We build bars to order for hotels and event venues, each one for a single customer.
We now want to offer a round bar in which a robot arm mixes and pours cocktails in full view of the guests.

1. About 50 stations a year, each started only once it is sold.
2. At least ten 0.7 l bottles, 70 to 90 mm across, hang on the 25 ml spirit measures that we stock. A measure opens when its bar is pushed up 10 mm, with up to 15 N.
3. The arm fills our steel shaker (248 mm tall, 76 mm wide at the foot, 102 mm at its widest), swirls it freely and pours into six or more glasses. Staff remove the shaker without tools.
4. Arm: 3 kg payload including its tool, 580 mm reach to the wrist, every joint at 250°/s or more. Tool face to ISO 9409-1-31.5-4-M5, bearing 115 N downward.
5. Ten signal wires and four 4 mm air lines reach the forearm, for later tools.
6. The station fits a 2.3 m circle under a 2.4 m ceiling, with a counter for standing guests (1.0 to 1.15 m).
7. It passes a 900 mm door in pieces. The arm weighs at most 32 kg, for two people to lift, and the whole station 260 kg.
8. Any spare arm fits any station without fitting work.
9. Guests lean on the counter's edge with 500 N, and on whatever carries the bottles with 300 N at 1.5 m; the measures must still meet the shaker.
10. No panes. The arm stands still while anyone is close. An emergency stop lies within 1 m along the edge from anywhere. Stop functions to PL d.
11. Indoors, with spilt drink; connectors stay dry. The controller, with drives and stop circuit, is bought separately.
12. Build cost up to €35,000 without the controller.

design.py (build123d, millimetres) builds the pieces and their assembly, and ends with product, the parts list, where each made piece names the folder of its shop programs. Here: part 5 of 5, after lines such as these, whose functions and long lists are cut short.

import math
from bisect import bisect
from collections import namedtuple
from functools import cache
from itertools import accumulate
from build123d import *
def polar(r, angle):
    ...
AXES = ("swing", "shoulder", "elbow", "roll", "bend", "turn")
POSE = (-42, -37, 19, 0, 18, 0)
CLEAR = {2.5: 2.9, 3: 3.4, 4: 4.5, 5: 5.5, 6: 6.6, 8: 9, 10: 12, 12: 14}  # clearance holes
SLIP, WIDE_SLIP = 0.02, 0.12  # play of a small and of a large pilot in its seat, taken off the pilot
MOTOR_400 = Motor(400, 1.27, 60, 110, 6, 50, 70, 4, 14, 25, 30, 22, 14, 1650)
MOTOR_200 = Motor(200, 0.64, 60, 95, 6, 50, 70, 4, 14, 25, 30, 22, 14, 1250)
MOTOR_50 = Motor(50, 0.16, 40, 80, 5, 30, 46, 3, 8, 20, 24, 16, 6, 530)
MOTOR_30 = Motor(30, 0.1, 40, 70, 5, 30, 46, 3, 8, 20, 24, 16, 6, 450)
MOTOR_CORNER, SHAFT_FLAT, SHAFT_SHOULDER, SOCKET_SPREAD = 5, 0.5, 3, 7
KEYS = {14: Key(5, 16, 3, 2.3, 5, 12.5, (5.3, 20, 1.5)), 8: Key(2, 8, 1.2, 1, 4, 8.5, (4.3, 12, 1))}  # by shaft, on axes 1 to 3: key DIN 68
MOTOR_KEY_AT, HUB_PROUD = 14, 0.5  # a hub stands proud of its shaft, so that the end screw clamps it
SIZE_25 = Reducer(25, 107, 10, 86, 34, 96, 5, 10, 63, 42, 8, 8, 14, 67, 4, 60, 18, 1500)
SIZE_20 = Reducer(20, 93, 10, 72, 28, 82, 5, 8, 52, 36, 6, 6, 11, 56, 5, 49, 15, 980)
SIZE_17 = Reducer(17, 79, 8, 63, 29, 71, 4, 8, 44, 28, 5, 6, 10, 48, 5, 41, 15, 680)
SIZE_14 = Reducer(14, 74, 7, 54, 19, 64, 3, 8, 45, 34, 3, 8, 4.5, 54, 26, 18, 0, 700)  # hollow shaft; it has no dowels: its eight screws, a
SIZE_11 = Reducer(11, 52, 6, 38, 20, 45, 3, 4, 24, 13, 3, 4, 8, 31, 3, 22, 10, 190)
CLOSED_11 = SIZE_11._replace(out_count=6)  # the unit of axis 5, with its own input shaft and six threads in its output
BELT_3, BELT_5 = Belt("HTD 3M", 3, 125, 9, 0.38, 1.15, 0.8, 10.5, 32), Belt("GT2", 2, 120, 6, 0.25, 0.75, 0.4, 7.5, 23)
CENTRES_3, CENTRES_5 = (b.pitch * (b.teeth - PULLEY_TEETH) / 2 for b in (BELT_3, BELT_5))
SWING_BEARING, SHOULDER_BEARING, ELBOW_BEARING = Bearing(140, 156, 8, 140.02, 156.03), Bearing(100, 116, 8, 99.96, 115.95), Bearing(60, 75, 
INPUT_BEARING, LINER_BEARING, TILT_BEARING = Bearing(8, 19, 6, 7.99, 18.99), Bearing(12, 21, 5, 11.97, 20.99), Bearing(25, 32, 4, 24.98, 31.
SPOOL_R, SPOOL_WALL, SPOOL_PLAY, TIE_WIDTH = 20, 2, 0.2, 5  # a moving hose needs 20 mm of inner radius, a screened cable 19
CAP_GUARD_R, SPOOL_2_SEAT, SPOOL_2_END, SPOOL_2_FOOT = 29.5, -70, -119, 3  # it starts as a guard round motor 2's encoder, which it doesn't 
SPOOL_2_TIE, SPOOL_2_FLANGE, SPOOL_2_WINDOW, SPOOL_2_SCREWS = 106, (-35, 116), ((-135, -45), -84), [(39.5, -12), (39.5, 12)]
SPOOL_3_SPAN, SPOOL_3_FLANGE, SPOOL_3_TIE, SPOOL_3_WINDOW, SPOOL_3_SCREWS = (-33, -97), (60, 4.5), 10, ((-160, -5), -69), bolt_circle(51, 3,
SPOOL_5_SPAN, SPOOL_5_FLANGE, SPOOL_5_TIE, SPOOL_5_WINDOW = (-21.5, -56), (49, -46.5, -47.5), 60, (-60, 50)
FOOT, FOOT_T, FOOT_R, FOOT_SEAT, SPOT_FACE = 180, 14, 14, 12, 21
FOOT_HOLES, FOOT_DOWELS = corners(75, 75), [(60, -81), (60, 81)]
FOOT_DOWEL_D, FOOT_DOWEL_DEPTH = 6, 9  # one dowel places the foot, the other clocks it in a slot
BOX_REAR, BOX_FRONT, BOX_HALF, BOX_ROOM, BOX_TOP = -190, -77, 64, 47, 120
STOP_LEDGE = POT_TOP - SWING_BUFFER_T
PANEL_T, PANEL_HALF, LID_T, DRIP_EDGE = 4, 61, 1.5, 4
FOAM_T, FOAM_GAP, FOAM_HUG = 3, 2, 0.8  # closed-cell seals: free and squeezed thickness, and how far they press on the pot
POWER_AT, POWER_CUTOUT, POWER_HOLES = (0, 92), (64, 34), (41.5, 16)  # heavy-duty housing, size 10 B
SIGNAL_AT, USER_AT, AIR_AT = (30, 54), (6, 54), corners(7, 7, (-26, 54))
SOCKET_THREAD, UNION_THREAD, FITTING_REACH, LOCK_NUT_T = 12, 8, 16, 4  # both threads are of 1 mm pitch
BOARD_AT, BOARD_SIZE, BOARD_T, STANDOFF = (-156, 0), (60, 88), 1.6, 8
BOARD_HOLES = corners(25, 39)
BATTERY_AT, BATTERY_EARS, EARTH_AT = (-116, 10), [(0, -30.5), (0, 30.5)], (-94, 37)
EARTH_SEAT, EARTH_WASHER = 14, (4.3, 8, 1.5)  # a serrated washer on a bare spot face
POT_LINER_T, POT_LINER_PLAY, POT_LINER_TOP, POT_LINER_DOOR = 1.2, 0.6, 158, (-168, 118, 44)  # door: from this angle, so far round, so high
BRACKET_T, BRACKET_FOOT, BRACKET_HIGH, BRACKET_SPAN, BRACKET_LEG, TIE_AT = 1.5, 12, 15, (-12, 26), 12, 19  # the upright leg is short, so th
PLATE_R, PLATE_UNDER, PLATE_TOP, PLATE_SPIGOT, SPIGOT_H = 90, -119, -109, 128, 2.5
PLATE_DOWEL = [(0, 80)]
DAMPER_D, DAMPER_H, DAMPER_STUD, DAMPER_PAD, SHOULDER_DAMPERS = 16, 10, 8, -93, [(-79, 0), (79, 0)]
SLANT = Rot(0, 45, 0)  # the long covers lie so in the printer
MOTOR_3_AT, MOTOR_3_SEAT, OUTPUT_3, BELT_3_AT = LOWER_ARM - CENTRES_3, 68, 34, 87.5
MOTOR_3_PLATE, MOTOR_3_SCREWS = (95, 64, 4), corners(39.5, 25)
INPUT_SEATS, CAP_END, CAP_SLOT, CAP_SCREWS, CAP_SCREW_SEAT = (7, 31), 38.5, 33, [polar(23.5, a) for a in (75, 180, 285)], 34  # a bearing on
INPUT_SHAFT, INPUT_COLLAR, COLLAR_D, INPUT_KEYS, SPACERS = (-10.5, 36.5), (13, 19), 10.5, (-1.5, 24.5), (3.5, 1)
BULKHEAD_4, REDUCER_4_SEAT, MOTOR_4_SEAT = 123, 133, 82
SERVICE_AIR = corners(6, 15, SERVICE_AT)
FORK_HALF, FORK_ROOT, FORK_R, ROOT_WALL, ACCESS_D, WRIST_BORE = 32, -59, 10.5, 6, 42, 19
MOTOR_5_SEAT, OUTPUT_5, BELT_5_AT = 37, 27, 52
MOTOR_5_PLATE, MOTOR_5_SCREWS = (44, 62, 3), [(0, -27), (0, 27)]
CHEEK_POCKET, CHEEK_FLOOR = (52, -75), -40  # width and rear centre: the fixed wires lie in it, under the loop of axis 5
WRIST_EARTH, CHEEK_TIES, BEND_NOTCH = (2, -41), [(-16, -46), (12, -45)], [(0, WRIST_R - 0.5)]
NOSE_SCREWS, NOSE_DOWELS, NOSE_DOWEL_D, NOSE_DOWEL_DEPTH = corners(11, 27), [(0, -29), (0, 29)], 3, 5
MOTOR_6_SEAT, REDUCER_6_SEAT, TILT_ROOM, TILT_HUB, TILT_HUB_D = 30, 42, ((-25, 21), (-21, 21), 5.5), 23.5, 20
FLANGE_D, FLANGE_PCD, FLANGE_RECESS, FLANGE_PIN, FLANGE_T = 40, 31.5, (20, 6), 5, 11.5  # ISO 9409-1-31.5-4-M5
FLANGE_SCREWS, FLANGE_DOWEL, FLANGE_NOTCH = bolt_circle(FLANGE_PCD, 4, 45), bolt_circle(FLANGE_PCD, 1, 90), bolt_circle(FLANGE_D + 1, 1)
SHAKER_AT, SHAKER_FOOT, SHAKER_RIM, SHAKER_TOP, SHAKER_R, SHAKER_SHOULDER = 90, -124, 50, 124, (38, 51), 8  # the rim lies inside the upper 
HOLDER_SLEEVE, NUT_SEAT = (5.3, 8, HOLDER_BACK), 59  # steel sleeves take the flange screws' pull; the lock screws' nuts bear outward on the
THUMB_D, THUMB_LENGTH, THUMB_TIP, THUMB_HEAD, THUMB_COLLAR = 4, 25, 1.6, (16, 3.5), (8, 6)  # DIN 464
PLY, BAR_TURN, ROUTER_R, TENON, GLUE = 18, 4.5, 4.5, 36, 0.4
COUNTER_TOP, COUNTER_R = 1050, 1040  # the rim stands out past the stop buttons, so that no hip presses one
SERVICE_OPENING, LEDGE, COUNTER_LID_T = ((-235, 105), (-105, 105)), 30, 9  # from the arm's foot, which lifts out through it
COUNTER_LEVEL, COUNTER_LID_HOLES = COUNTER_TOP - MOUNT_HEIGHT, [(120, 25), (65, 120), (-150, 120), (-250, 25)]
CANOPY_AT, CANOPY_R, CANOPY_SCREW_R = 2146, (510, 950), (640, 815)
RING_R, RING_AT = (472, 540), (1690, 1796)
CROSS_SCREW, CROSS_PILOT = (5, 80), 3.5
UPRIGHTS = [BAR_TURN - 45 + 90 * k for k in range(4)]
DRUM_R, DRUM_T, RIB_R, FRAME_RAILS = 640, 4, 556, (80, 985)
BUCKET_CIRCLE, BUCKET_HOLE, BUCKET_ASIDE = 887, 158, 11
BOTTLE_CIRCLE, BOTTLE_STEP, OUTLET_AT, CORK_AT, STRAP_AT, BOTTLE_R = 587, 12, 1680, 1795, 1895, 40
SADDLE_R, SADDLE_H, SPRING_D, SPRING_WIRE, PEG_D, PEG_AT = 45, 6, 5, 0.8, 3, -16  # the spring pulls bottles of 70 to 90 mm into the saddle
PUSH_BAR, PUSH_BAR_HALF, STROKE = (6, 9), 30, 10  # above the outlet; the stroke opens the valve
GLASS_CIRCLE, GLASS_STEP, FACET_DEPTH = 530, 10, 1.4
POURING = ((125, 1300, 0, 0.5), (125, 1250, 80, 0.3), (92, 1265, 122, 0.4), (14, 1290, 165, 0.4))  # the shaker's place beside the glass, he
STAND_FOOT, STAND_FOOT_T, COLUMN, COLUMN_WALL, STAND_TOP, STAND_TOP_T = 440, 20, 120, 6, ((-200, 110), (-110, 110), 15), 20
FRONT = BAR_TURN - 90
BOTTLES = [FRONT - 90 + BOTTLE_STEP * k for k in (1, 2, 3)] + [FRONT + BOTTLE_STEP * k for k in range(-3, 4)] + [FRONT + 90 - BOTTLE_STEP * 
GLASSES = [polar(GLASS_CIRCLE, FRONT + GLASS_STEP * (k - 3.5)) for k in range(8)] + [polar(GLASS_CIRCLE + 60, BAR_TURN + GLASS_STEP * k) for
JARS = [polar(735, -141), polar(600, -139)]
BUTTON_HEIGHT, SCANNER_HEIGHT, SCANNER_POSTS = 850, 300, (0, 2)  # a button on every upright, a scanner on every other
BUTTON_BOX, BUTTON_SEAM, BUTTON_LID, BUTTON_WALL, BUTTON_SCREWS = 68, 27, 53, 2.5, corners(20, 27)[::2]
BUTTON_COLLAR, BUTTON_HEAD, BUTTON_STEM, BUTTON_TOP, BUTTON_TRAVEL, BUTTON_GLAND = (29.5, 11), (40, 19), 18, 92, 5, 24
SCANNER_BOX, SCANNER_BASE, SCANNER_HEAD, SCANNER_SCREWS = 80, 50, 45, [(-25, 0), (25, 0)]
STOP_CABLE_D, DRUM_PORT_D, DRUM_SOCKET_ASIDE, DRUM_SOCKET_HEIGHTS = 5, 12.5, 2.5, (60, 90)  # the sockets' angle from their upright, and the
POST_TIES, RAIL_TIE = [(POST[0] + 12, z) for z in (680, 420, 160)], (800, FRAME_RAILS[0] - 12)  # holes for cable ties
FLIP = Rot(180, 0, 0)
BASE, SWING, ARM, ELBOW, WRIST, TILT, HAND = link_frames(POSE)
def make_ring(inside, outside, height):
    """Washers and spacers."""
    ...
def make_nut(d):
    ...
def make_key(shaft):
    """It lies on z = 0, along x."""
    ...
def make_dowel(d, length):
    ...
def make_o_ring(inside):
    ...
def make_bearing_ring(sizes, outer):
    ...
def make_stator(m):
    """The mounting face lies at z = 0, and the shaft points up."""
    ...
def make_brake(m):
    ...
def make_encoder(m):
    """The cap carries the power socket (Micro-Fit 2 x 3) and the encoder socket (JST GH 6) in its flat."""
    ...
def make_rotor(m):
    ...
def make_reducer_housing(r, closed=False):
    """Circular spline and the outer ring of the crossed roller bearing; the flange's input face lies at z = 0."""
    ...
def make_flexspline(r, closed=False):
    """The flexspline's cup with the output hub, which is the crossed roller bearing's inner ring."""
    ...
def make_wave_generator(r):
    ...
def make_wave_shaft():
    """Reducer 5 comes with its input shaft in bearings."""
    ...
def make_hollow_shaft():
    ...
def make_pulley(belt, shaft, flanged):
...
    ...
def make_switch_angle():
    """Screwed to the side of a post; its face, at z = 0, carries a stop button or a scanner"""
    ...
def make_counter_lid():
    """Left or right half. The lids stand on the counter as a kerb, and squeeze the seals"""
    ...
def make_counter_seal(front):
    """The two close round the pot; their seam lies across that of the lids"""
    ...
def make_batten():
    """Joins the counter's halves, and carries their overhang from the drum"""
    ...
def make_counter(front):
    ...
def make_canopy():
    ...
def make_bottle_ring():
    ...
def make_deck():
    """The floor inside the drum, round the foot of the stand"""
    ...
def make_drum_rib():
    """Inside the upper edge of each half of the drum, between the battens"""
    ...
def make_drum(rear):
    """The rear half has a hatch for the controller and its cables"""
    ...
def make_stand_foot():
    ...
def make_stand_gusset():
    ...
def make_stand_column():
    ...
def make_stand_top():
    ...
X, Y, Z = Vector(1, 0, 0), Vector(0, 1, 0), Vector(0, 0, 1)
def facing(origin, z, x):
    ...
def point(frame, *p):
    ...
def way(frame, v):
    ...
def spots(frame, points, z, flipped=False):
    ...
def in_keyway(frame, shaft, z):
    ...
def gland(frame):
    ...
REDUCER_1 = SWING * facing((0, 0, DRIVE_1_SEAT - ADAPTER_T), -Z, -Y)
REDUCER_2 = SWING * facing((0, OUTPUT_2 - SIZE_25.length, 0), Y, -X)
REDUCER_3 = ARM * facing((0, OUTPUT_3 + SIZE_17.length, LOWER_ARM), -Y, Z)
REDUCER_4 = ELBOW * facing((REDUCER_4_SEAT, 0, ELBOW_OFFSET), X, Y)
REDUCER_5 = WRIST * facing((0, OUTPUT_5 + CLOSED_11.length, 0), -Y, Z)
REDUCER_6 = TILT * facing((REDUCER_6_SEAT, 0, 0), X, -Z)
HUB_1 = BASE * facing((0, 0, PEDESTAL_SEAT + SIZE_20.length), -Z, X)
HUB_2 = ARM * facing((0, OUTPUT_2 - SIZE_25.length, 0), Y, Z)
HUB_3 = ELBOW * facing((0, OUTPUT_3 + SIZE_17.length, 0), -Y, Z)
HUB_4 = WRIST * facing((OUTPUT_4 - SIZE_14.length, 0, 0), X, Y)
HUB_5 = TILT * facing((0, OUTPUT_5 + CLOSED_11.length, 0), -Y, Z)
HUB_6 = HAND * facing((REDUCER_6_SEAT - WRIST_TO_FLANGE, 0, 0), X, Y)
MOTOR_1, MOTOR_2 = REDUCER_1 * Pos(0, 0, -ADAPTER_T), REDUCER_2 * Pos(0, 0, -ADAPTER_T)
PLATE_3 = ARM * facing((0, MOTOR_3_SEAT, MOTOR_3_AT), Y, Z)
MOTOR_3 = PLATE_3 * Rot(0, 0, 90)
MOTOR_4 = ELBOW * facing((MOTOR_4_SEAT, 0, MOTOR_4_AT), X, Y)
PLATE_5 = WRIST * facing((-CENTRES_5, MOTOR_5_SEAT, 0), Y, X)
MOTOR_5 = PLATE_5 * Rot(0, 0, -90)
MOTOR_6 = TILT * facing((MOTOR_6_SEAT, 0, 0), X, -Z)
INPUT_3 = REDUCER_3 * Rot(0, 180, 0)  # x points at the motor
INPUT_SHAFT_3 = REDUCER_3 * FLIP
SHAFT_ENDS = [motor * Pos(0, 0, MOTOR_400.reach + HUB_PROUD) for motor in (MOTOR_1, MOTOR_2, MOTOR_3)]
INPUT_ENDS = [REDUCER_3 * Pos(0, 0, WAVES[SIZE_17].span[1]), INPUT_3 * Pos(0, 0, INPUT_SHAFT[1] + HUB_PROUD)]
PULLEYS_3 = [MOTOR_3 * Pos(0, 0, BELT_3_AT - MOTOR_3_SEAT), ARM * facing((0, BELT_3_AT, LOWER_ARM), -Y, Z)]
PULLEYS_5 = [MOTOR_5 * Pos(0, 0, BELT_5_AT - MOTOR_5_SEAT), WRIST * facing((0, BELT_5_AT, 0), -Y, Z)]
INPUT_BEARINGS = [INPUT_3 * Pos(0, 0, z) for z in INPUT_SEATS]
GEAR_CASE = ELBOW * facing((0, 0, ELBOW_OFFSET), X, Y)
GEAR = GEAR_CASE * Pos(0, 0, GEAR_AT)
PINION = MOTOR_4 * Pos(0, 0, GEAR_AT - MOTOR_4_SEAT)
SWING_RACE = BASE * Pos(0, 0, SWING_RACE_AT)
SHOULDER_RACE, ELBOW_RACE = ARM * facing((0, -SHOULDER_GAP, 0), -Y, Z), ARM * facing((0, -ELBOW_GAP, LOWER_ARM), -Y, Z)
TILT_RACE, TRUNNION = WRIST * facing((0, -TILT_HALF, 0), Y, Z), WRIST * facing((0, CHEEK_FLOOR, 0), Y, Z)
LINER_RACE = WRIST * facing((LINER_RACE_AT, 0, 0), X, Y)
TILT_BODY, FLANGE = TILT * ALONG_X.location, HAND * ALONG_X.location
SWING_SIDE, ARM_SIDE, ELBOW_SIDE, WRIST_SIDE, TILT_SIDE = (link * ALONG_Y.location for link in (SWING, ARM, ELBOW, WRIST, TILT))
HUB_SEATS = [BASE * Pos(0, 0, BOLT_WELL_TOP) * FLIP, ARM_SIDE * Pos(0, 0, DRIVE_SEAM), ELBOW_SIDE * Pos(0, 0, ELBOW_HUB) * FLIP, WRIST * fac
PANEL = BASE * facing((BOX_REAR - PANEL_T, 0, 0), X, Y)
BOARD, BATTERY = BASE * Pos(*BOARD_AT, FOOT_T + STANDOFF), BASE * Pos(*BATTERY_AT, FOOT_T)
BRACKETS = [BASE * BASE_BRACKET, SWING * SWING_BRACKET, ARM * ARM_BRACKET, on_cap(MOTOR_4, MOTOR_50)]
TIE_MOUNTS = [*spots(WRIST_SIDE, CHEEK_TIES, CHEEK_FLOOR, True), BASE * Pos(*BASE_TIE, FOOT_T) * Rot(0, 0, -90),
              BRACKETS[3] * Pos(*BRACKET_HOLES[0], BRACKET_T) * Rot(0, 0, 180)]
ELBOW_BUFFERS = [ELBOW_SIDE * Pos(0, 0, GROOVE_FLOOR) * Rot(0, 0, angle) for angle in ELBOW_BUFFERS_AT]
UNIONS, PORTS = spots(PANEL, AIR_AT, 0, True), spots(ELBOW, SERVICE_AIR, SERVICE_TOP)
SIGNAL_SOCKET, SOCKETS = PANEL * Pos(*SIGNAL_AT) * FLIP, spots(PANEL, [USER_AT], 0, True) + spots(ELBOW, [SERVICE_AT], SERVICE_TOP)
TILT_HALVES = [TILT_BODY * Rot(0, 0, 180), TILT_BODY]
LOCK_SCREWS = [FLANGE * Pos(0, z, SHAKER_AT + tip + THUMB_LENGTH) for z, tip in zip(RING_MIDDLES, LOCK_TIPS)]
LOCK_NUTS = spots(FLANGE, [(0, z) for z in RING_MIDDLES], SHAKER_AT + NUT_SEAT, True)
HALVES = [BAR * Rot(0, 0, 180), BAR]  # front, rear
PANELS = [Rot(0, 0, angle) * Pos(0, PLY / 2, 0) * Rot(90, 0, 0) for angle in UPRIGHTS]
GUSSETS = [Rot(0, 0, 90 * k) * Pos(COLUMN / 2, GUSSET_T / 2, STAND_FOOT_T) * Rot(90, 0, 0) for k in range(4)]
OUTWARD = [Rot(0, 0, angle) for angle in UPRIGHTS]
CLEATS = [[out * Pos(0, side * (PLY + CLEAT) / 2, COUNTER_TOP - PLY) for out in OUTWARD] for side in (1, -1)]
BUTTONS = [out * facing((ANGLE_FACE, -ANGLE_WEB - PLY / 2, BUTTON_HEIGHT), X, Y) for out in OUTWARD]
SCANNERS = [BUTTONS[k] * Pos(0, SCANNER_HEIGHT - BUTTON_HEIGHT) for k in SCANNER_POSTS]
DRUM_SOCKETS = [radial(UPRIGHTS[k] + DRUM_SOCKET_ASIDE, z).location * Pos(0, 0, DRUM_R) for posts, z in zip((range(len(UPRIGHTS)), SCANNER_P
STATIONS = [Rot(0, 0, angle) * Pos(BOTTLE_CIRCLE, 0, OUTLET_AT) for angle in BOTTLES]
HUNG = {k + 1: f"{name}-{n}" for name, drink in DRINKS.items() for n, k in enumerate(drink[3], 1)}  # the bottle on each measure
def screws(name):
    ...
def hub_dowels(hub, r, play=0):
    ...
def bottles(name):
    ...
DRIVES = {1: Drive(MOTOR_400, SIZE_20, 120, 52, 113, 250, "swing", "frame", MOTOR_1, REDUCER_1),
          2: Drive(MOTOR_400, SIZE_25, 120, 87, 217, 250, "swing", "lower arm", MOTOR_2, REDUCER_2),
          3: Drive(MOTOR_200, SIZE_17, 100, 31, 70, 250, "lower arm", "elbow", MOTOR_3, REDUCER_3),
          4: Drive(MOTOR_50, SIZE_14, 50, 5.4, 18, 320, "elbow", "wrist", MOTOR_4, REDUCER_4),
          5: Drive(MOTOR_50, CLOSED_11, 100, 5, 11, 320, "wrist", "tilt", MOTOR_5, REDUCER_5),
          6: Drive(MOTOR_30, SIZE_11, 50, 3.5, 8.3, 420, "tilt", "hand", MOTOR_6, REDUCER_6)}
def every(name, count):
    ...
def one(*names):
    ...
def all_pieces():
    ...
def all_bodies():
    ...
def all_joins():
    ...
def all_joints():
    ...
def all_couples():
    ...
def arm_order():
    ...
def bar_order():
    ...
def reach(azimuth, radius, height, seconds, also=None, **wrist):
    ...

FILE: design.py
def show():
    touch = OUTLET_AT + PUSH_BAR[0] - SHAKER_TOP - 0.3
    moves = [reach(BOTTLES[4], 400, touch - 60, 0.4)]
    for k in (4, 8):
        for rise, seconds in ((-40, 0.5), (0, 0.15), (STROKE, 0.15), (STROKE, 0.4), (0, 0.1), (-40, 0.15)):
            moves.append(reach(BOTTLES[k], BOTTLE_CIRCLE, touch + rise, seconds, {f"measure {k + 1}": max(rise, 0)}))
    moves += [reach(FRONT, 420, 1450 + 30 * side, 0.6, roll=82 * side, turn=-50 * side, bend=20) for side in (1, -1, 1)]
    for aside, height, tip, seconds in POURING:
        moves.append(reach(FRONT + GLASS_STEP / 2 - math.degrees(math.asin(aside / GLASS_CIRCLE)), math.sqrt(GLASS_CIRCLE**2 - aside**2), height, seconds, turn=-tip))
    return moves + [{"move": dict.fromkeys(AXES, 0), "seconds": 0.8}]


# ================================================================ wiring
# The controller stands in its own cabinet and is left out, with the mains switch and the fuses. Its two-channel stop circuit cuts the drives and the 24 V of the brakes.
#   Motor phases, 200 V: drives -> power socket -> each motor's Micro-Fit plug; 2.4 A on axes 1 and 2, 1.5 A on 3, 0.6 A in the wrist, three times that at peak
#   Brakes, 24 V 0.3 A each: controller -> power socket -> the same plugs
#   Logic, 24 V 0.3 A: signal socket -> J7 and a 0.5 A fuse on the encoder board, which makes 5 V 0.6 A for the encoders on J1 to J6
#   Feedback: each encoder -> its own screened cable -> J1 to J6 -> J7 -> its own RS-485 pair in the signal socket -> its drive
#   Backup, 3.6 V: fused battery -> J8 and a diode -> the encoders' turn counters
#   Earth: the power socket's leading PE contact -> a crimped star -> the base's earth screw, the wrist's, and each motor, whose flange bonds the link that it is bolted to
#   User wires, 30 V 0.5 A in two screened cables, and air, 5 bar: connector plate -> socket and ports on the elbow housing
#   Emergency stop, 24 V 10 mA: the two opening contacts of each of the four buttons -> its cable -> its socket in the drum's wall -> in series on the two channels of the stop circuit
#   Protective stop, 24 V 0.25 A: each scanner's supply and two outputs -> its lead -> its socket in the drum's wall -> the stop circuit's guard inputs. Their fields ring the counter, and the arm stands while anyone is in them
# The wrist's leads and the user socket's unplug under the elbow cover. They are threaded with bare crimped contacts, which are then clipped into the housings.
# Across axes 2 to 5 there is no braid: wires, cables and hoses lie loose and greased, so that each bends and twists by itself.
PHASES = {400: ("AWG22", 2.4), 200: ("AWG24", 1.5), 50: ("AWG26", 0.6), 30: ("AWG26", 0.5)}
ENCODER_NETS, ENCODER_CORES = ("+5V", "GND", "A{}", "B{}", "VBAT", "SCREEN"), (("red", 0.1), ("black", 0.1), ("blue", 0.02), ("violet", 0.02), ("brown", 0.001), ("grey", 0))
LINK_NETS = ("+24V", "GND", *(f"{line}{k}" for k in DRIVES for line in "AB"), "SCREEN")
SCREENED = {"kind": "5x0.05 screened robot cable", "d": 2.5}  # FEP, with a twisted pair; the sixth wire is the screen's drain
FLEX, EARTH_WIRE, MAIN_EARTH = "PTFE flex 600 V", "AWG20 green-yellow PTFE flex", "1.5 mm2 green-yellow PTFE"
TRUNK_R, ARM_TRUNK_R = 8, 7
WRIST_LANES = {"wrist power": (3, 2), "wrist encoder 5": (-0.3, 1.3), "wrist encoder 6": (-3, 1.3)}  # side by side on a tie mount: across it, and above it


def end(on, by, frame, at, out, row=None, **more):
    return {"on": on, "by": by, "at": point(frame, *at), "out": way(frame, out), **({"row": way(frame, row)} if row else {}), **more}


def contacts(on, frame, z, count, across, pitch, **named):
    pins = {str(k + 1): (pitch[0] * (k // across - (math.ceil(count / across) - 1) / 2), pitch[1] * (k % across - (across - 1) / 2)) for k in range(count)} | named
    return end(on, "solder", frame, (0, 0, z), -Z, pins={pin: point(frame, *at, z) for pin, at in pins.items()})


def inline(name, side):
    """One half of a plug pair that lies along the elbow's wall: side 1 on the arm's harness, -1 on what mates with it."""
    by, at, out, row = {"wrist power": ("Micro-Fit 2x6", (-8, -32, 38), Z, X), "wrist encoder 5": ("DF11 6", (-32, 23, 20), Z, X), "wrist encoder 6": ("DF11 8", (-34, -26, 25), Z, X),
                        "user": ("DF11 12", (32, -29, 84), -X, Z)}[name]
    return end("Elbow housing-1", by, ELBOW, at, side * out, row, **({"mates": f"Arm.{name}", "fitted_in_place": True} if side < 0 else {"after": "Gear case screw-4"}))


def tie(k, radius, **more):
    return {"tie": f"Cable bracket-{k}", "at": point(BRACKETS[k - 1], BRACKET_T + radius, TIE_AT, BRACKET_HIGH - 4), "along": way(BRACKETS[k - 1], Y), **more}


def saddle(k, across, above):
    return {"tie": f"Tie mount-{k}", "at": point(TIE_MOUNTS[k - 1], 8 + across, 0, 4.5 + above), "along": way(TIE_MOUNTS[k - 1], Y)}


def on_spool(name, side, angle, radius, y, lead=0, **more):
    """A tie at the start of a coil, which climbs along the axis by this slope."""
    return {"tie": f"{name} spool-1", **fork(side * Rot(0, 0, angle), (radius, 0, y), Y + lead * Z), **more}


def fork(frame, at, along):
    return {"at": point(frame, *at), "along": way(frame, along.normalized())}


def led(frame, *points):
    return [point(frame, *p) for p in points]


def coiled(side, *rows):
    """Points round a joint's axis, through rows of angle, radius and height."""
    steps = [(a, b, math.ceil(abs(b[0] - a[0]) / 35)) for a, b in zip(rows, rows[1:])]
    fine = [[u + (v - u) * k / count for u, v in zip(a, b)] for a, b, count in steps for k in range(count)] + [rows[-1]]
    return led(side, *((*polar(radius, angle), y) for angle, radius, y in fine))


def braided(*run):
    return {"via": list(run), "cover": "braid"}


def motor_ends(k, **more):
    m = DRIVES[k].motor
    return {f"{name} {k}": end(f"Motor {k} encoder-1", plug, DRIVES[k].motor_at, (m.flat, side * SOCKET_SPREAD, m.cap / 2 - m.length), X, Y, **more)
            for name, plug, side in (("motor", "Micro-Fit 2x3", -1), ("encoder", "JST GH 6", 1))}


def motor_wires(k, source, first, target, to_first=1):
    """Three phases and the brake's pair, on five pins in a row."""
    size, amps = PHASES[DRIVES[k].motor.watts]
    cores = [("U", f"{size} red", amps), ("V", f"{size} white", amps), ("W", f"{size} black", amps), ("BRAKE", "AWG26 yellow", 0.3), ("BRAKE_RETURN", "AWG26 blue", 0.3)]
    return [[f"{net}{k}", f"{source}.{first + n}", f"{target}.{to_first + n}", f"{wire} {FLEX}", load] for n, (net, wire, load) in enumerate(cores)]


def screened(nets, source, first, target, to_first=1, amps=None):
    cores = [[net, str(first + n), str(to_first + n), colour, load and (amps or load)] for n, (net, (colour, load)) in enumerate(zip(nets, ENCODER_CORES))]
    return SCREENED | {"from": source, "to": target, "cores": cores}

def encoder_cable(k, *ends):
    return screened([net.format(k) for net in ENCODER_NETS], *ends)


def user_cables(source, target):
    return [screened([*(f"USER{first + n}" for n in range(5)), "USER_SCREEN"], source, first, target, first, 0.5) for first in (1, 7)]


def arm_harness():
    """It comes on the connector plate, is laid in the open pot, and is led on through each link as that is fitted."""
    ends = {"power": contacts("Power socket-1", PANEL * Pos(*POWER_AT) * FLIP, -10, 42, 6, (7, 5), PE=(27, 0)), "star": {"by": "splice", **fork(BASE, (-160, 26, 108), Y)},
            "earth": end("Earth screw-1", "ring M4", BASE, (*EARTH_AT, FOOT_T), -X, Z), "user in": contacts("Round socket-1", SOCKETS[0], 3 - FITTING_REACH, 12, 3, (2, 2)),
            **{name: inline(name, 1) for name in (*WRIST_LANES, "user")}}
    wires, cables = [["PE", "power.PE", "star.1", MAIN_EARTH], ["PE", "star.1", "earth.1", MAIN_EARTH], ["PE", "star.1", "wrist power.11", EARTH_WIRE]], user_cables("user in", "user")
    for k in DRIVES:
        ends[f"board {k}"] = {"board": "Encoder board-1", "ref": f"J{k}", "keyed": "numbered sleeves and stepped lengths"}
    for k, after in enumerate(("Hub 1 screw-6", "Reducer 2 screw-10", "Arm bracket screw-2", "Gear case screw-4"), 1):
        ends |= motor_ends(k, after=after)
        wires += motor_wires(k, "power", 5 * k - 4, f"motor {k}") + [["PE", "star.1", f"motor {k}.6", EARTH_WIRE]]
        cables.append(encoder_cable(k, f"board {k}", 1, f"encoder {k}"))
    for n, k in enumerate((5, 6)):
        wires += motor_wires(k, "power", 5 * k - 4, "wrist power", 5 * n + 1)
        cables.append(encoder_cable(k, f"board {k}", 1, f"wrist encoder {k}"))
    for k in range(1, 5):
        ends |= {f"air in {k}": end(f"Air union-{k}", "fitting", UNIONS[k - 1], (0, 0, -FITTING_REACH), -Z), f"air out {k}": end(f"Air port-{k}", "fitting", PORTS[k - 1], (0, 0, -FITTING_REACH), -Z, after="Air port-4")}
        cables.append({"kind": "PU hose 4x2.5", "d": 4, "from": f"air in {k}", "to": f"air out {k}"})
    holds = {"encoders": fork(BASE, (-141, 2, 66), Z), "socket": fork(BASE, (-162, -22, 86), Y + Z / 2), "panel": fork(BASE, (-135, -31, 52), X - Z), "box": saddle(3, 0, TRUNK_R), "base": tie(1, TRUNK_R), "cup": tie(2, TRUNK_R),
             "neck": fork(SWING, (0, -42, -112), Z), "shoulder": on_spool("Shoulder", SWING_SIDE, SPOOL_2_TIE, CAP_GUARD_R + TRUNK_R, SPOOL_2_SEAT - SPOOL_2_FOOT - TRUNK_R, 0.08, after="Arm bracket screw-2"),
             "arm": tie(3, TRUNK_R, after="Arm bracket screw-2"), "pivot": on_spool("Elbow", ELBOW_SIDE, SPOOL_3_TIE, SPOOL_R + ARM_TRUNK_R, SPOOL_3_SPAN[1] + 5, after="Elbow spool screw-3"),
             "elbow": tie(4, ARM_TRUNK_R, after="Gear case screw-4"), "service": fork(ELBOW, (16, 9, 78), X)}
    bight = 108 + POSE[0] / 2  # where the loop of axis 1 turns back
    half_turn = [(bight + math.degrees(out / 62), 79 + up) for out, up in (polar(54, a) for a in range(-90, 91, 30))]
    loop = [(*polar(62, a), z) for a, z in [*((a, 25) for a in range(-30, 70, 30)), *half_turn, *((a, 133) for a in range(60, -10, -30))]]
    runs = [["power", 38, "socket"], ["socket", 50, "panel"], ["socket", 55, "star"], ["socket", 140, *led(BASE, (-146, 10, 94), (-128, 34, 68), (-122, 40, 32)), "earth"],
            ["user in", 75, *led(BASE, (-162, -8, 64)), "panel"],
            *([f"air in {k}", length, "panel"] for k, length in enumerate((48, 48, 47, 48), 1)), *([f"board {k}", length, "encoders"] for k, length in zip(DRIVES, (52, 42, 36, 37, 44, 55))),
            ["encoders", 90, *led(BASE, (-144, -4, 84), (-154, -20, 84)), "panel"], ["panel", 45, "box"],
            braided("box", 150, *led(BASE, (-70, -34, 28), (-42, -46, 26), (-12, -60, 25)), "base"),
            braided("base", 445, *led(BASE, *loop), "cup"),
            braided("cup", 130, *led(SWING, (55, -24, -155), (34, -42, -152), (10, -43, -138)), "neck"),
            ["neck", 42, "motor 1"], ["neck", 41, "encoder 1"],
            *(["neck", length, *led(SWING, (-8, -42, -58), (-33, -44, -30), (-43, -62, z), (-30, -77, z)), name] for name, z, length in (("motor 2", -SOCKET_SPREAD, 160), ("encoder 2", SOCKET_SPREAD, 175))),
            braided("neck", 135, *led(SWING, (-3, -42, -62), (0, -49, -44), (6, -61, -38), (14, -72, -35), (27, -79, -26)), "shoulder"),
            ["shoulder", 580, *coiled(SWING_SIDE, (65, 38, -83), (-90, 37, -90), (-260, 32, -97), (-440, 36, -105), (-570, 30, -114), (POSE[1] - 630, 30, -112)), *led(ARM, (28, -101, 42), (6, -82, 90)), "arm"],
            *(["arm", length, *led(ARM, (0, -73, 143), (12, -56, 152), (28, -36, z)), name] for name, z, length in (("motor 3", 136, 117), ("encoder 3", 142, 119))),
            ["arm", 420, *led(ARM, (4, -73, 175), (26, -67, 230)), *coiled(ELBOW_SIDE, (450 - POSE[2], 33, -65), (340, 31, -65), (250, 39, -72), (160, 45, -82), (90, 37, -89), (45, 30, -92)), "pivot"],
            ["pivot", 168, *coiled(ELBOW_SIDE, (-25, 25, -91), (-70, 18, -87), (-125, 11, -76)), *led(ELBOW, (-4, -55, -11), (-6, -22, -9), (-8, 2, 3)), "elbow"],
            ["elbow", 72, *led(ELBOW, (-9, 9, 54), (-2, 9, 73)), "service"],
            ["elbow", 55, *led(ELBOW, (-8, 16, 42), (2, 24, 42)), "motor 4"], ["elbow", 92, *led(ELBOW, (-13, 11, 41), (-17, 22, 56), (-5, 32, 61), (8, 25, 54)), "encoder 4"],
            ["elbow", 100, *led(ELBOW, (-14, 2, 58), (0, -20, 82)), "user"],
            *(["elbow", length, *led(ELBOW, (-10, 7, 44), top), name] for name, top, length in zip(WRIST_LANES, ((-12, -13, 62), (-21, 16, 60), (-22, -9, 53)), (82, 90, 77))),
            *(["service", length, *led(ELBOW, (x - 14, y, 112 - x / 2)), f"air out {k}"] for k, (x, y), length in zip(range(1, 5), SERVICE_AIR, (80, 62, 68, 85)))]
    return {"name": "Arm", "after": "Connector plate screw-6", "ends": ends, "holds": holds, "runs": runs, "wires": wires, "cables": cables}


def wrist_lead(name, ends, runs, **more):
    """Axis 4 twists it 160 degrees each way over some 320 mm, 240 of them along the axis: 670 degrees a metre at most, where a 2.5 mm cable bears 720."""
    across, above = WRIST_LANES[name]
    tail, free, dip, (y, z) = {"wrist power": (48, 319, (-7, -24, 21), (-2.2, 0)), "wrist encoder 5": (100, 319, (-20, 6, -5), (1.8, -1.8)), "wrist encoder 6": (84, 318, (-20, -20, 2), (1.8, 1.8))}[name]
    roll = led(ELBOW * Pos(0, y, z), (-2, -16, 72), (12, -13, 88), (33, -8, 91), (54, -3, 84), (78, 0, 71), (100, 0, 70), (130, 0, 70), (158, 0, 70))
    roll += led(WRIST * Pos(0, y, z), (-122, -8, -13), (-105, -20, -22), (-87, -35, -21), (-67, -44, -12))
    runs = [["plug", tail, *led(ELBOW, dip), "elbow"], ["elbow", free, *roll, "wrist"], ["wrist", round(47 - math.pi * across), *led(WRIST, (-30 - across, -44.5 - above, 6)), "cheek"], *runs]
    holds = {"elbow": saddle(4, across, above), "wrist": saddle(1, across, above), "cheek": saddle(2, -across, above)}
    if name != "wrist encoder 5":
        lane = SPOOL_5_FLANGE[2] - 3.4 + across / 2
        holds["spool"] = on_spool("Wrist", TILT_SIDE, SPOOL_5_TIE, SPOOL_R + 2, lane)
        loop = led(WRIST, (-72, lane + 1, 22), (-88, lane, 15), (-95, lane, 0), (-88, lane, -15), (-72, lane, -21.5), (-40, lane, -21.5))
        runs.append(["cheek", 213, *loop, *coiled(WRIST_SIDE, (180, 22.5, lane), (SPOOL_5_TIE + POSE[4] + 25, 22.5, lane)), "spool"])
    return {"name": name.capitalize(), "after": "Wrist earth screw-1", "ends": {"plug": inline(name, -1), **ends}, "holds": holds, "runs": runs, **more}


def wrist_harnesses():
    plugs = motor_ends(5, fitted_in_place=True) | motor_ends(6, fitted_in_place=True)
    encoders = {6: ["spool", 114, *led(TILT, (10, -52.4, 18), (0, -52, 15), (-5, -46, 6), (-5, -35, 1), (-8, -25, -4), (-14, -21.5, -11), (-21, -15, -18), (-27, -7, -25), (-31, 3, -22))],
                5: ["cheek", 54, *led(WRIST, (-66, -42, 23), (-79, -36, 22))]}
    ends = {"motor 5": plugs["motor 5"], "motor 6": plugs["motor 6"], "star": {"by": "splice", "body": "wrist", **fork(WRIST, (-64, -42.5, 9), -Z)},
            "earth": end("Wrist earth screw-1", "ring M3", WRIST_SIDE, (*WRIST_EARTH, CHEEK_FLOOR), -Y, -Z)}
    runs = [["cheek", 62, *led(WRIST, (-70, -40, 19), (-88, -32, 25)), "motor 5"], ["cheek", 24, "star"], ["star", 19, "earth"],
            ["spool", 99, *led(TILT, (12, -49.5, 16), (5, -49, 12), (1, -44, 4), (-2, -35, -2), (-4, -26, -6), (-10, -21, -13), (-20, -19, -18), (-28, -15, -24), (-32, -9, -22)), "motor 6"]]
    wires = [["PE", "star.1", pin, EARTH_WIRE] for pin in ("plug.11", "earth.1", "motor 5.6", "motor 6.6")] + motor_wires(5, "plug", 1, "motor 5") + motor_wires(6, "plug", 6, "motor 6")
    return [*(wrist_lead(f"wrist encoder {k}", {"encoder": plugs[f"encoder {k}"]}, [[*run, "encoder"]], cables=[encoder_cable(k, "plug", 1, "encoder")]) for k, run in encoders.items()),
            wrist_lead("wrist power", ends, runs, wires=wires)]


def stop_cables(k):
    """Down the post and along the foot of an upright to the drum."""
    out, beside = OUTWARD[k], PLY / 2 + STOP_CABLE_D
    ends = {"button": end(f"Stop button base-{k + 1}", "lead", BUTTONS[k], (0, -BUTTON_BOX / 2 - BUTTON_GLAND, BUTTON_SEAM / 2), -Y, X, pitch=0.6)}
    holds = {f"post {n}": {"tie": f"Upright-{k + 1}", **fork(out, (r - 7, beside, z), Z)} for n, (r, z) in enumerate(POST_TIES, 1)}
    holds["foot"] = {"tie": f"Upright-{k + 1}", **fork(out, (RAIL_TIE[0], beside, RAIL_TIE[1] + 7), X)}
    runs = [["button", 146, "post 1", 264, "post 2", 264, "post 3", 126, "foot"]]
    units = [("button", k, [(f"STOP_{channel}{k + n}", 0.01) for channel in "AB" for n in (0, 1)])]
    if k in SCANNER_POSTS:
        n = SCANNER_POSTS.index(k)
        ends["scanner"] = end(f"Scanner-{n + 1}", "lead", SCANNERS[n], (0, -SCANNER_BASE / 2, 12), -Y, X, pitch=0.6)
        runs.append(["scanner", 148, "post 3"])
        units.append(("scanner", len(BUTTONS) + n, [("+24V", 0.25), ("GND", 0.25), (f"GUARD_A{n + 1}", 0.01), (f"GUARD_B{n + 1}", 0.01)]))
    for unit, socket, _ in units:
        ends[f"{unit} plug"] = end(f"Drum socket-{socket + 1}", "M12 4", DRUM_SOCKETS[socket], (0, 0, 13), Z, keyed="coloured rings on plug and socket")
        runs.append(["foot", 112, f"{unit} plug"])
    cables = [{"kind": "4x0.34 cable", "d": STOP_CABLE_D, "from": unit, "to": f"{unit} plug",
               "cores": [[net, str(pin), str(pin), colour, amps] for (net, amps), pin, colour in zip(cores, (1, 3, 4, 2), ("brown", "blue", "black", "white"))]} for unit, _, cores in units]
    return {"name": f"Stop {k + 1}", "ends": ends, "holds": holds, "runs": runs, "cables": cables}


def harnesses():
    link = [("brown", 0.3), ("blue", 0.3), *[("white", 0.02), ("violet", 0.02)] * len(DRIVES), ("grey", 0)]
    return [arm_harness(), *wrist_harnesses(), *map(stop_cables, range(len(BUTTONS))),
            {"name": "User lead", "after": "Round socket-2", "ends": {"user": inline("user", -1), "socket": end("Round socket-2", "lead", SOCKETS[1], (0, 0, 3 - FITTING_REACH), -Z, Y, pitch=0.6)},
             "runs": [["user", 62, *led(ELBOW, (54, -22, 80), (66, -4, 86)), "socket"]], "cables": user_cables("user", "socket")},
            {"name": "Signal link", "after": "Connector plate screw-6", "ends": {"socket": contacts("Signal socket-1", SIGNAL_SOCKET, 3 - FITTING_REACH, len(LINK_NETS), 4, (2, 2)), "board": {"board": "Encoder board-1", "ref": "J7"}},
             "runs": [{"via": ["socket", 55, "board"], "cover": "twisted"}],
             "wires": [[net, f"socket.{k}", f"board.{k}", f"AWG28 {colour} PTFE", amps] for k, (net, (colour, amps)) in enumerate(zip(LINK_NETS, link), 1)]},
            {"name": "Battery lead", "after": "Board screw-4", "ends": {"pack": end("Battery-1", "lead", BATTERY, (0, 18, 17), Z, Y), "board": {"board": "Encoder board-1", "ref": "J8"}},
             "runs": [["pack", 75, *led(BASE, (-135, 42, 48)), "board"]], "wires": [["CELL", "pack.1", "board.1", "AWG26 red", 0.001], ["GND", "pack.2", "board.2", "AWG26 black", 0.001]]}]


if __name__ == "__main__":
    assembly = Compound(children=[
        BASE * make_base(),  # Base-1
        BASE * Pos(0, 0, FOOT_T) * make_pot_liner(),  # Pot liner-1
        BASE * Pos(0, 0, FOOT_T + POT_LINER_T) * make_cable_guide(),  # Cable guide-1
        BASE * Pos(*EARTH_AT, FOOT_T - EARTH_WASHER[2]) * make_ring(*EARTH_WASHER),  # Earth washer-1
        BASE * Pos(0, 0, BOX_TOP) * make_cover_gasket(),  # Cover gasket-1
        BASE * Pos(0, 0, BOX_TOP + FOAM_GAP) * make_base_cover(),  # Base cover-1
        PANEL * make_connector_plate(),  # Connector plate-1
        PANEL * Pos(*POWER_AT) * FLIP * make_power_socket(),  # Power socket-1
        *[place * make_round_socket() for place in SOCKETS],  # Round socket
        SIGNAL_SOCKET * make_round_socket(),  # Signal socket-1
        *[place * make_air_union() for place in UNIONS],  # Air union
        *[place * make_air_port() for place in PORTS],  # Air port
        *[place * Pos(0, 0, 2.5) * make_port_plug() for place in PORTS],  # Port plug
        SOCKETS[1] * make_socket_cap(),  # Socket cap-1
        *[place * make_lock_nut(SOCKET_THREAD) for place in spots(PANEL, [SIGNAL_AT, USER_AT], PANEL_T)],  # Socket nut
        *[place * make_lock_nut(UNION_THREAD) for place in spots(PANEL, AIR_AT, PANEL_T)],  # Union nut
        BOARD * make_encoder_board(),  # Encoder board-1
        *[place * make_standoff() for place in spots(BOARD, BOARD_HOLES, -STANDOFF)],  # Standoff
        BATTERY * make_battery_clip(),  # Battery clip-1
        BATTERY * make_battery(),  # Battery-1
        *[place * make_cable_bracket() for place in BRACKETS],  # Cable bracket
        *[place * make_tie_mount() for place in TIE_MOUNTS],  # Tie mount
        *[place * make_damper() for place in spots(SWING, SHOULDER_DAMPERS, DAMPER_PAD)],  # Damper
        BASE * Pos(0, 0, STOP_LEDGE) * make_swing_buffer(),  # Swing buffer-1
        *[place * make_elbow_buffer() for place in ELBOW_BUFFERS],  # Elbow buffer
        SWING * make_shoulder_spool(),  # Shoulder spool-1
        ELBOW * make_elbow_spool(),  # Elbow spool-1
        TILT * make_wrist_spool(),  # Wrist spool-1
        HUB_SEATS[0] * make_hub_ring(SIZE_20),  # Hub 1 ring-1
        HUB_SEATS[1] * make_hub_ring(SIZE_25),  # Hub 2 ring-1
        HUB_SEATS[2] * make_hub_ring(SIZE_17),  # Hub 3 ring-1
        HUB_SEATS[3] * make_hub_ring(SIZE_14),  # Hub 4 ring-1
        SWING_RACE * make_bearing_ring(SWING_BEARING, False),  # Swing bearing inner-1
        SWING_RACE * make_bearing_ring(SWING_BEARING, True),  # Swing bearing outer-1
        SWING * make_swing_plate(),  # Swing plate-1
        SWING * make_swing_housing(),  # Swing housing-1
        *[place * make_dowel(5, 10) for place in spots(SWING, PLATE_DOWEL, PLATE_TOP - 5)],  # Dowel
        REDUCER_1 * make_motor_adapter(SIZE_20),  # Motor adapter-1
        REDUCER_2 * make_motor_adapter(SIZE_25),  # Shoulder adapter-1
        gland(REDUCER_1) * make_o_ring(SIZE_20.pilot),  # O-ring 56-1
        gland(REDUCER_2) * make_o_ring(SIZE_25.pilot),  # O-ring 67-1
        ARM * make_lower_arm(),  # Lower arm-1
        ARM * make_arm_plate(),  # Arm plate-1
        ARM * SLANT.inverse() * make_belt_cover(),  # Belt cover-1
        ARM * SLANT.inverse() * make_cable_cover(),  # Cable cover-1
        SHOULDER_RACE * make_bearing_ring(SHOULDER_BEARING, False),  # Shoulder bearing inner-1
        SHOULDER_RACE * make_bearing_ring(SHOULDER_BEARING, True),  # Shoulder bearing outer-1
        PLATE_3 * make_motor_plate(MOTOR_200, MOTOR_3_PLATE, MOTOR_3_SCREWS),  # Motor plate 3-1
        PULLEYS_3[0] * make_pulley(BELT_3, MOTOR_200.shaft, True),  # Motor pulley 3-1
        PULLEYS_3[1] * make_pulley(BELT_3, INPUT_BEARING.bore, False),  # Input pulley 3-1
        PLATE_3 * Pos(0, 0, BELT_3_AT - MOTOR_3_SEAT) * make_belt(BELT_3, CENTRES_3),  # Belt 3-1
        INPUT_3 * make_input_housing(),  # Input housing-1
        INPUT_3 * make_input_cap(),  # Input cap-1
        INPUT_SHAFT_3 * make_input_shaft(),  # Input shaft-1
        *[in_keyway(INPUT_SHAFT_3, 8, z) * make_key(8) for z in INPUT_KEYS],  # Input key
        *[place * make_ring(*KEYS[8].washer) for place in INPUT_ENDS],  # Input end washer
        *[in_keyway(motor, 14, MOTOR_KEY_AT) * make_key(14) for motor in (MOTOR_1, MOTOR_2, MOTOR_3)],  # Motor key
        *[place * make_ring(*KEYS[14].washer) for place in SHAFT_ENDS],  # Motor end washer
        INPUT_3 * Pos(0, 0, INPUT_SEATS[0] - SPACERS[0]) * make_ring(8.1, COLLAR_D, SPACERS[0]),  # Wave spacer-1
        INPUT_3 * Pos(0, 0, INPUT_SEATS[1] - SPACERS[1]) * make_ring(8.1, COLLAR_D, SPACERS[1]),  # Pulley spacer-1
        *[place * make_bearing_ring(INPUT_BEARING, False) for place in INPUT_BEARINGS],  # Input bearing inner
        *[place * make_bearing_ring(INPUT_BEARING, True) for place in INPUT_BEARINGS],  # Input bearing outer
        gland(REDUCER_3) * make_o_ring(SIZE_17.pilot),  # O-ring 48-1
        ELBOW * make_elbow_housing(),  # Elbow housing-1
        ELBOW * make_elbow_cover(),  # Elbow cover-1
        ELBOW_RACE * make_bearing_ring(ELBOW_BEARING, False),  # Elbow bearing inner-1
        ELBOW_RACE * make_bearing_ring(ELBOW_BEARING, True),  # Elbow bearing outer-1
        GEAR_CASE * make_gear_case(),  # Gear case-1
        GEAR_CASE * Pos(0, 0, MOTOR_4_SEAT) * make_cable_liner(),  # Cable liner-1
        LINER_RACE * make_bearing_ring(LINER_BEARING, False),  # Liner bearing inner-1
        LINER_RACE * make_bearing_ring(LINER_BEARING, True),  # Liner bearing outer-1
        GEAR * make_roll_gear(),  # Roll gear-1
        PINION * make_roll_pinion(),  # Roll pinion-1
        WRIST * make_wrist_housing(),  # Wrist housing-1
        *[place * make_wrist_cover() for place in (WRIST, WRIST * FLIP)],  # Wrist cover
        WRIST * facing((FORK_ROOT, 0, 0), X, Y) * make_hole_plug(),  # Hole plug-1
        PLATE_5 * make_motor_plate(MOTOR_50, MOTOR_5_PLATE, MOTOR_5_SCREWS),  # Motor plate 5-1
        PULLEYS_5[0] * make_pulley(BELT_5, MOTOR_50.shaft, True),  # Pulley 5-1
        PULLEYS_5[1] * make_pulley(BELT_5, MOTOR_50.shaft, False),  # Input pulley 5-1
        PLATE_5 * Pos(0, 0, BELT_5_AT - MOTOR_5_SEAT) * make_belt(BELT_5, CENTRES_5),  # Belt 5-1
        TRUNNION * make_trunnion(),  # Trunnion-1
        TILT_RACE * make_bearing_ring(TILT_BEARING, False),  # Tilt bearing inner-1
        TILT_RACE * make_bearing_ring(TILT_BEARING, True),  # Tilt bearing outer-1
        TILT_BODY * make_tilt_housing(),  # Tilt housing-1
        TILT_BODY * make_tilt_nose(),  # Tilt nose-1
        *[place * make_dowel(NOSE_DOWEL_D, 8) for place in spots(TILT_BODY, NOSE_DOWELS, MOTOR_6_SEAT - 4)],  # Nose dowel
        *[half * make_tilt_cover() for half in TILT_HALVES],  # Tilt cover
        gland(REDUCER_6) * make_o_ring(SIZE_11.pilot),  # O-ring 31-1
        FLANGE * make_tool_flange(),  # Tool flange-1
        *[place * make_dowel(5, 10) for place in spots(FLANGE, FLANGE_DOWEL, -5)],  # Dowel
        HAND * make_shaker_holder(),  # Shaker holder-1
        *[place * make_ring(*HOLDER_SLEEVE) for place in spots(FLANGE, FLANGE_SCREWS, 0)],  # Holder sleeve
        *[place * make_nut(THUMB_D) for place in LOCK_NUTS],  # Holder nut
        LOCK_SCREWS[0] * make_thumb_screw(),  # Lower lock screw-1
        LOCK_SCREWS[1] * make_thumb_screw(),  # Upper lock screw-1
        HAND * Pos(SHAKER_AT, 0, 0) * make_shaker(),  # Shaker-1
        MOTOR_1 * make_stator(MOTOR_400),  # Motor 1 stator-1
        MOTOR_1 * make_brake(MOTOR_400),  # Motor 1 brake-1
        MOTOR_1 * make_encoder(MOTOR_400),  # Motor 1 encoder-1
        MOTOR_1 * make_rotor(MOTOR_400),  # Motor 1 rotor-1
        REDUCER_1 * make_reducer_housing(SIZE_20),  # Circular spline 1-1
        HUB_1 * make_flexspline(SIZE_20),  # Flexspline 1-1
        REDUCER_1 * make_wave_generator(SIZE_20),  # Wave generator 1-1
        *hub_dowels(HUB_1, SIZE_20),  # Hub 1 dowel
        MOTOR_2 * make_stator(MOTOR_400),  # Motor 2 stator-1
        MOTOR_2 * make_brake(MOTOR_400),  # Motor 2 brake-1
        MOTOR_2 * make_encoder(MOTOR_400),  # Motor 2 encoder-1
        MOTOR_2 * make_rotor(MOTOR_400),  # Motor 2 rotor-1
        REDUCER_2 * make_reducer_housing(SIZE_25),  # Circular spline 2-1
        HUB_2 * make_flexspline(SIZE_25),  # Flexspline 2-1
        REDUCER_2 * make_wave_generator(SIZE_25),  # Wave generator 2-1
        *hub_dowels(HUB_2, SIZE_25),  # Hub 2 dowel
        MOTOR_3 * make_stator(MOTOR_200),  # Motor 3 stator-1
        MOTOR_3 * make_brake(MOTOR_200),  # Motor 3 brake-1
        MOTOR_3 * make_encoder(MOTOR_200),  # Motor 3 encoder-1
        MOTOR_3 * make_rotor(MOTOR_200),  # Motor 3 rotor-1
        REDUCER_3 * make_reducer_housing(SIZE_17),  # Circular spline 3-1
        HUB_3 * make_flexspline(SIZE_17),  # Flexspline 3-1
        REDUCER_3 * make_wave_generator(SIZE_17),  # Wave generator 3-1
        *hub_dowels(HUB_3, SIZE_17),  # Hub 3 dowel

        MOTOR_4 * make_stator(MOTOR_50),  # Motor 4 stator-1
        MOTOR_4 * make_brake(MOTOR_50),  # Motor 4 brake-1
        MOTOR_4 * make_encoder(MOTOR_50),  # Motor 4 encoder-1
        MOTOR_4 * make_rotor(MOTOR_50),  # Motor 4 rotor-1
        REDUCER_4 * make_reducer_housing(SIZE_14),  # Circular spline 4-1
        HUB_4 * make_flexspline(SIZE_14),  # Flexspline 4-1
        REDUCER_4 * make_hollow_shaft(),  # Wave generator 4-1
        MOTOR_5 * make_stator(MOTOR_50),  # Motor 5 stator-1
        MOTOR_5 * make_brake(MOTOR_50),  # Motor 5 brake-1
        MOTOR_5 * make_encoder(MOTOR_50),  # Motor 5 encoder-1
        MOTOR_5 * make_rotor(MOTOR_50),  # Motor 5 rotor-1
        REDUCER_5 * make_reducer_housing(CLOSED_11, True),  # Circular spline 5-1
        HUB_5 * make_flexspline(CLOSED_11, True),  # Flexspline 5-1
        REDUCER_5 * make_wave_shaft(),  # Wave generator 5-1
        *hub_dowels(HUB_5, CLOSED_11, SLIP),  # Hub 5 dowel
        MOTOR_6 * make_stator(MOTOR_30),  # Motor 6 stator-1
        MOTOR_6 * make_brake(MOTOR_30),  # Motor 6 brake-1
        MOTOR_6 * make_encoder(MOTOR_30),  # Motor 6 encoder-1
        MOTOR_6 * make_rotor(MOTOR_30),  # Motor 6 rotor-1
        REDUCER_6 * make_reducer_housing(SIZE_11),  # Circular spline 6-1
        HUB_6 * make_flexspline(SIZE_11),  # Flexspline 6-1
        REDUCER_6 * make_wave_generator(SIZE_11),  # Wave generator 6-1
        *hub_dowels(HUB_6, SIZE_11),  # Hub 6 dowel
        *[half * make_deck() for half in HALVES],  # Deck
        Pos() * make_stand_foot(),  # Stand foot-1
        *[place * make_stand_gusset() for place in GUSSETS],  # Stand gusset
        Pos(0, 0, STAND_FOOT_T) * make_stand_column(),  # Stand column-1
        BASE * Pos(0, 0, -STAND_TOP_T) * make_stand_top(),  # Stand top-1
        *[place * make_dowel(FOOT_DOWEL_D, 16) for place in spots(BASE, FOOT_DOWELS, -8)],  # Foot dowel
        HALVES[0] * make_drum(False),  # Front drum-1
        HALVES[1] * make_drum(True),  # Rear drum-1
        *[half * Pos(0, 0, COUNTER_TOP - 2 * PLY) * make_drum_rib() for half in HALVES],  # Drum rib
        *[half * Pos(0, 0, COUNTER_TOP - PLY) * make_batten() for half in HALVES],  # Batten
        HALVES[0] * Pos(0, 0, COUNTER_TOP - PLY) * make_counter(True),  # Front counter-1
        HALVES[1] * Pos(0, 0, COUNTER_TOP - PLY) * make_counter(False),  # Rear counter-1
        BASE * Pos(0, 0, COUNTER_LEVEL) * make_counter_seal(True),  # Front seal-1
        BASE * Pos(0, 0, COUNTER_LEVEL) * make_counter_seal(False),  # Rear seal-1
        *[BASE * Pos(0, 0, COUNTER_LEVEL + FOAM_GAP) * side * make_counter_lid() for side in (Pos(), Pos(0, 0, COUNTER_LID_T) * FLIP)],  # Counter lid
        *[place * make_cleat(CLEAR[CROSS_SCREW[0]]) for place in CLEATS[0]],  # Near cleat
        *[place * make_cleat(CROSS_PILOT) for place in CLEATS[1]],  # Far cleat
        *[place * make_switch_angle() for place in BUTTONS + SCANNERS],  # Switch angle
        *[place * make_button_base() for place in BUTTONS],  # Stop button base
        *[place * make_button_lid() for place in BUTTONS],  # Stop button lid
        *[place * make_button_head() for place in BUTTONS],  # Stop button head
        *[place * make_scanner() for place in SCANNERS],  # Scanner
        *[place * make_upright() for place in PANELS],  # Upright
        *[Pos(0, 0, z) * make_bottle_ring() for z in RING_AT],  # Bottle ring
        *[half * Pos(0, 0, CANOPY_AT) * make_canopy() for half in HALVES],  # Canopy
        *[place * make_bottle_bracket() for place in STATIONS],  # Bottle bracket
        *[place * Pos(0, 0, STRAP_AT - OUTLET_AT + SADDLE_H + SPRING_D / 2) * make_bottle_spring() for place in STATIONS],  # Bottle spring
        *[place * make_measure() for place in STATIONS],  # Spirit measure
        *[place * make_push_bar() for place in STATIONS],  # Push bar
        *[Pos(*at, COUNTER_TOP) * make_glass(50, 68, 84, 9) for at in GLASSES],  # Glass
        *[Pos(*at, COUNTER_TOP) * make_glass(78, 82, 185) for at in JARS],  # Jar
        *[Pos(*polar(BUCKET_CIRCLE, UPRIGHTS[k] - BUCKET_ASIDE), COUNTER_TOP) * make_bucket() for k in (0, 3)],  # Ice bucket
        *bottles("Juice bottle"),  # Juice bottle
        *bottles("Lime bottle"),  # Lime bottle
        *bottles("Syrup bottle"),  # Syrup bottle
        *bottles("Vodka bottle"),  # Vodka bottle
        *bottles("Liqueur bottle"),  # Liqueur bottle
        *screws("Foot washer"),  # Foot washer
        *screws("Foot bolt"),  # Foot bolt
        *screws("Hub 1 screw"),  # Hub 1 screw
        *screws("Guide screw"),  # Guide screw
        *screws("Base bracket screw"),  # Base bracket screw
        *screws("Board screw"),  # Board screw
        *screws("Battery screw"),  # Battery screw
        *screws("Earth screw"),  # Earth screw
        *screws("Connector plate screw"),  # Connector plate screw
        *screws("Power socket screw"),  # Power socket screw
        *screws("Base cover screw"),  # Base cover screw
        *screws("Motor 1 screw"),  # Motor 1 screw
        *screws("Motor 2 screw"),  # Motor 2 screw
        *screws("Unit 1 screw"),  # Unit 1 screw
        *screws("Unit 2 screw"),  # Unit 2 screw
        *screws("Reducer 1 screw"),  # Reducer 1 screw
        *screws("Reducer 2 screw"),  # Reducer 2 screw
        *screws("Swing plate screw"),  # Swing plate screw
        *screws("Swing bracket screw"),  # Swing bracket screw
        *screws("Buffer washer"),  # Buffer washer
        *screws("Buffer screw"),  # Buffer screw
        *screws("Shoulder spool screw"),  # Shoulder spool screw
        *screws("Elbow spool screw"),  # Elbow spool screw
        *screws("Hub 2 screw"),  # Hub 2 screw
        *screws("Reducer 3 screw"),  # Reducer 3 screw
        *screws("Motor 3 screw"),  # Motor 3 screw
        *screws("Motor plate 3 washer"),  # Motor plate 3 washer
        *screws("Motor plate 3 screw"),  # Motor plate 3 screw
        *screws("Arm plate screw"),  # Arm plate screw
        *screws("Arm bracket screw"),  # Arm bracket screw
        *screws("Belt cover screw"),  # Belt cover screw
        *screws("Cable cover screw"),  # Cable cover screw
        *screws("Motor 1 end screw"),  # Motor 1 end screw
        *screws("Motor 2 end screw"),  # Motor 2 end screw
        *screws("Motor 3 end screw"),  # Motor 3 end screw
        *screws("Input end screw"),  # Input end screw
        *screws("Input cap screw"),  # Input cap screw
        *screws("Hub 3 screw"),  # Hub 3 screw
        *screws("Reducer 4 screw"),  # Reducer 4 screw
        *screws("Gear case screw"),  # Gear case screw
        *screws("Motor 4 screw"),  # Motor 4 screw
        *screws("Motor 4 bracket screw"),  # Motor 4 bracket screw
        *screws("Elbow cover screw"),  # Elbow cover screw
        *screws("Pinion set screw"),  # Pinion set screw
        *screws("Gear screw"),  # Gear screw
        *screws("Hub 4 screw"),  # Hub 4 screw
        *screws("Reducer 5 screw"),  # Reducer 5 screw
        *screws("Motor 5 screw"),  # Motor 5 screw
        *screws("Motor plate 5 washer"),  # Motor plate 5 washer
        *screws("Motor plate 5 screw"),  # Motor plate 5 screw
        *screws("Trunnion screw"),  # Trunnion screw
        *screws("Tie mount screw"),  # Tie mount screw
        *screws("Wrist spool screw"),  # Wrist spool screw
        *screws("Liner screw"),  # Liner screw
        *screws("Elbow tie screw"),  # Elbow tie screw
        *screws("Wrist earth screw"),  # Wrist earth screw
        *screws("Base tie screw"),  # Base tie screw
        *screws("Wrist belt cover screw"),  # Wrist belt cover screw
        *screws("Wrist cable cover screw"),  # Wrist cable cover screw
        *screws("Motor 5 set screw"),  # Motor 5 set screw
        *screws("Pulley 5 set screw"),  # Pulley 5 set screw
        *screws("Hub 5 screw"),  # Hub 5 screw
        *screws("Motor 6 screw"),  # Motor 6 screw
        *screws("Reducer 6 screw"),  # Reducer 6 screw
        *screws("Tilt nose screw"),  # Tilt nose screw
        *screws("Tilt cover screw"),  # Tilt cover screw
        *screws("Wave 6 set screw"),  # Wave 6 set screw
        *screws("Hub 6 screw"),  # Hub 6 screw
        *screws("Holder washer"),  # Holder washer
        *screws("Holder screw"),  # Holder screw
        *[place * make_drum_socket() for place in DRUM_SOCKETS],  # Drum socket
        *[place * Pos(0, 0, -DRUM_T - 0.05) * FLIP * make_lock_nut(SOCKET_THREAD) for place in DRUM_SOCKETS],  # Drum nut
        *screws("Drum screw"),  # Drum screw
        *screws("Counter screw"),  # Counter screw
        *screws("Batten screw"),  # Batten screw
        *screws("Counter lid screw"),  # Counter lid screw
        *screws("Cleat screw"),  # Cleat screw
        *screws("Cross screw"),  # Cross screw
        *screws("Angle screw"),  # Angle screw
        *screws("Button screw"),  # Button screw
        *screws("Scanner screw"),  # Scanner screw
        *screws("Ring screw"),  # Ring screw
        *screws("Canopy screw"),  # Canopy screw
        *screws("Bottle bracket screw"),  # Bottle bracket screw
    ])

    product = {
        "name": "Robot bartender station",
        "yearly": 50,  # such stations are built to order
        "pieces": all_pieces(),
        "bodies": all_bodies(),
        "joins": all_joins(),
        "joints": all_joints(),
        "stops": [{"joint": f"measure {k}", "at": at, "between": [f"Push bar-{k}", f"Spirit measure-{k}"]} for k in sorted(HUNG) for at in (0, STROKE)]
        + [{"joint": f"stop button {k}", "at": at, "between": [f"Stop button head-{k}", f"Stop button lid-{k}"]} for k in range(1, len(BUTTONS) + 1) for at in (0, BUTTON_TRAVEL)],
        "couples": all_couples(),
        "drives": [{"joint": AXES[k - 1], "by": one(f"Motor {k} stator", f"Motor {k} rotor"), "rated": d.rated, "peak": d.peak, "speed": d.speed, "brake": True} for k, d in DRIVES.items()],
        "tools": [{"on": "Tool flange-1", "at": point(HAND, 0, 0, 0), "payload_kg": 3}],
        "harnesses": harnesses(),
        "order": arm_order() + bar_order(),
        "show": show(),
        "stands": False,
        "mounted": one("Stand foot") + every("Deck", 2),  # on the floor's anchors, which are chosen on site to suit the slab
        "carries": [{"on": ["Front counter-1"], "newtons": 500}],  # guests lean on it
        "spec": {"grams": 217000,  # the arm's 25 kg; the bar with its stand and bottles is an estimate
                 "loads": [{"on": "Tool flange-1", "newtons": 115, "way": [0, 0, -1]}],
                 "mates": [["Tool flange-1", f"PCD {FLANGE_PCD}"]]},
    }
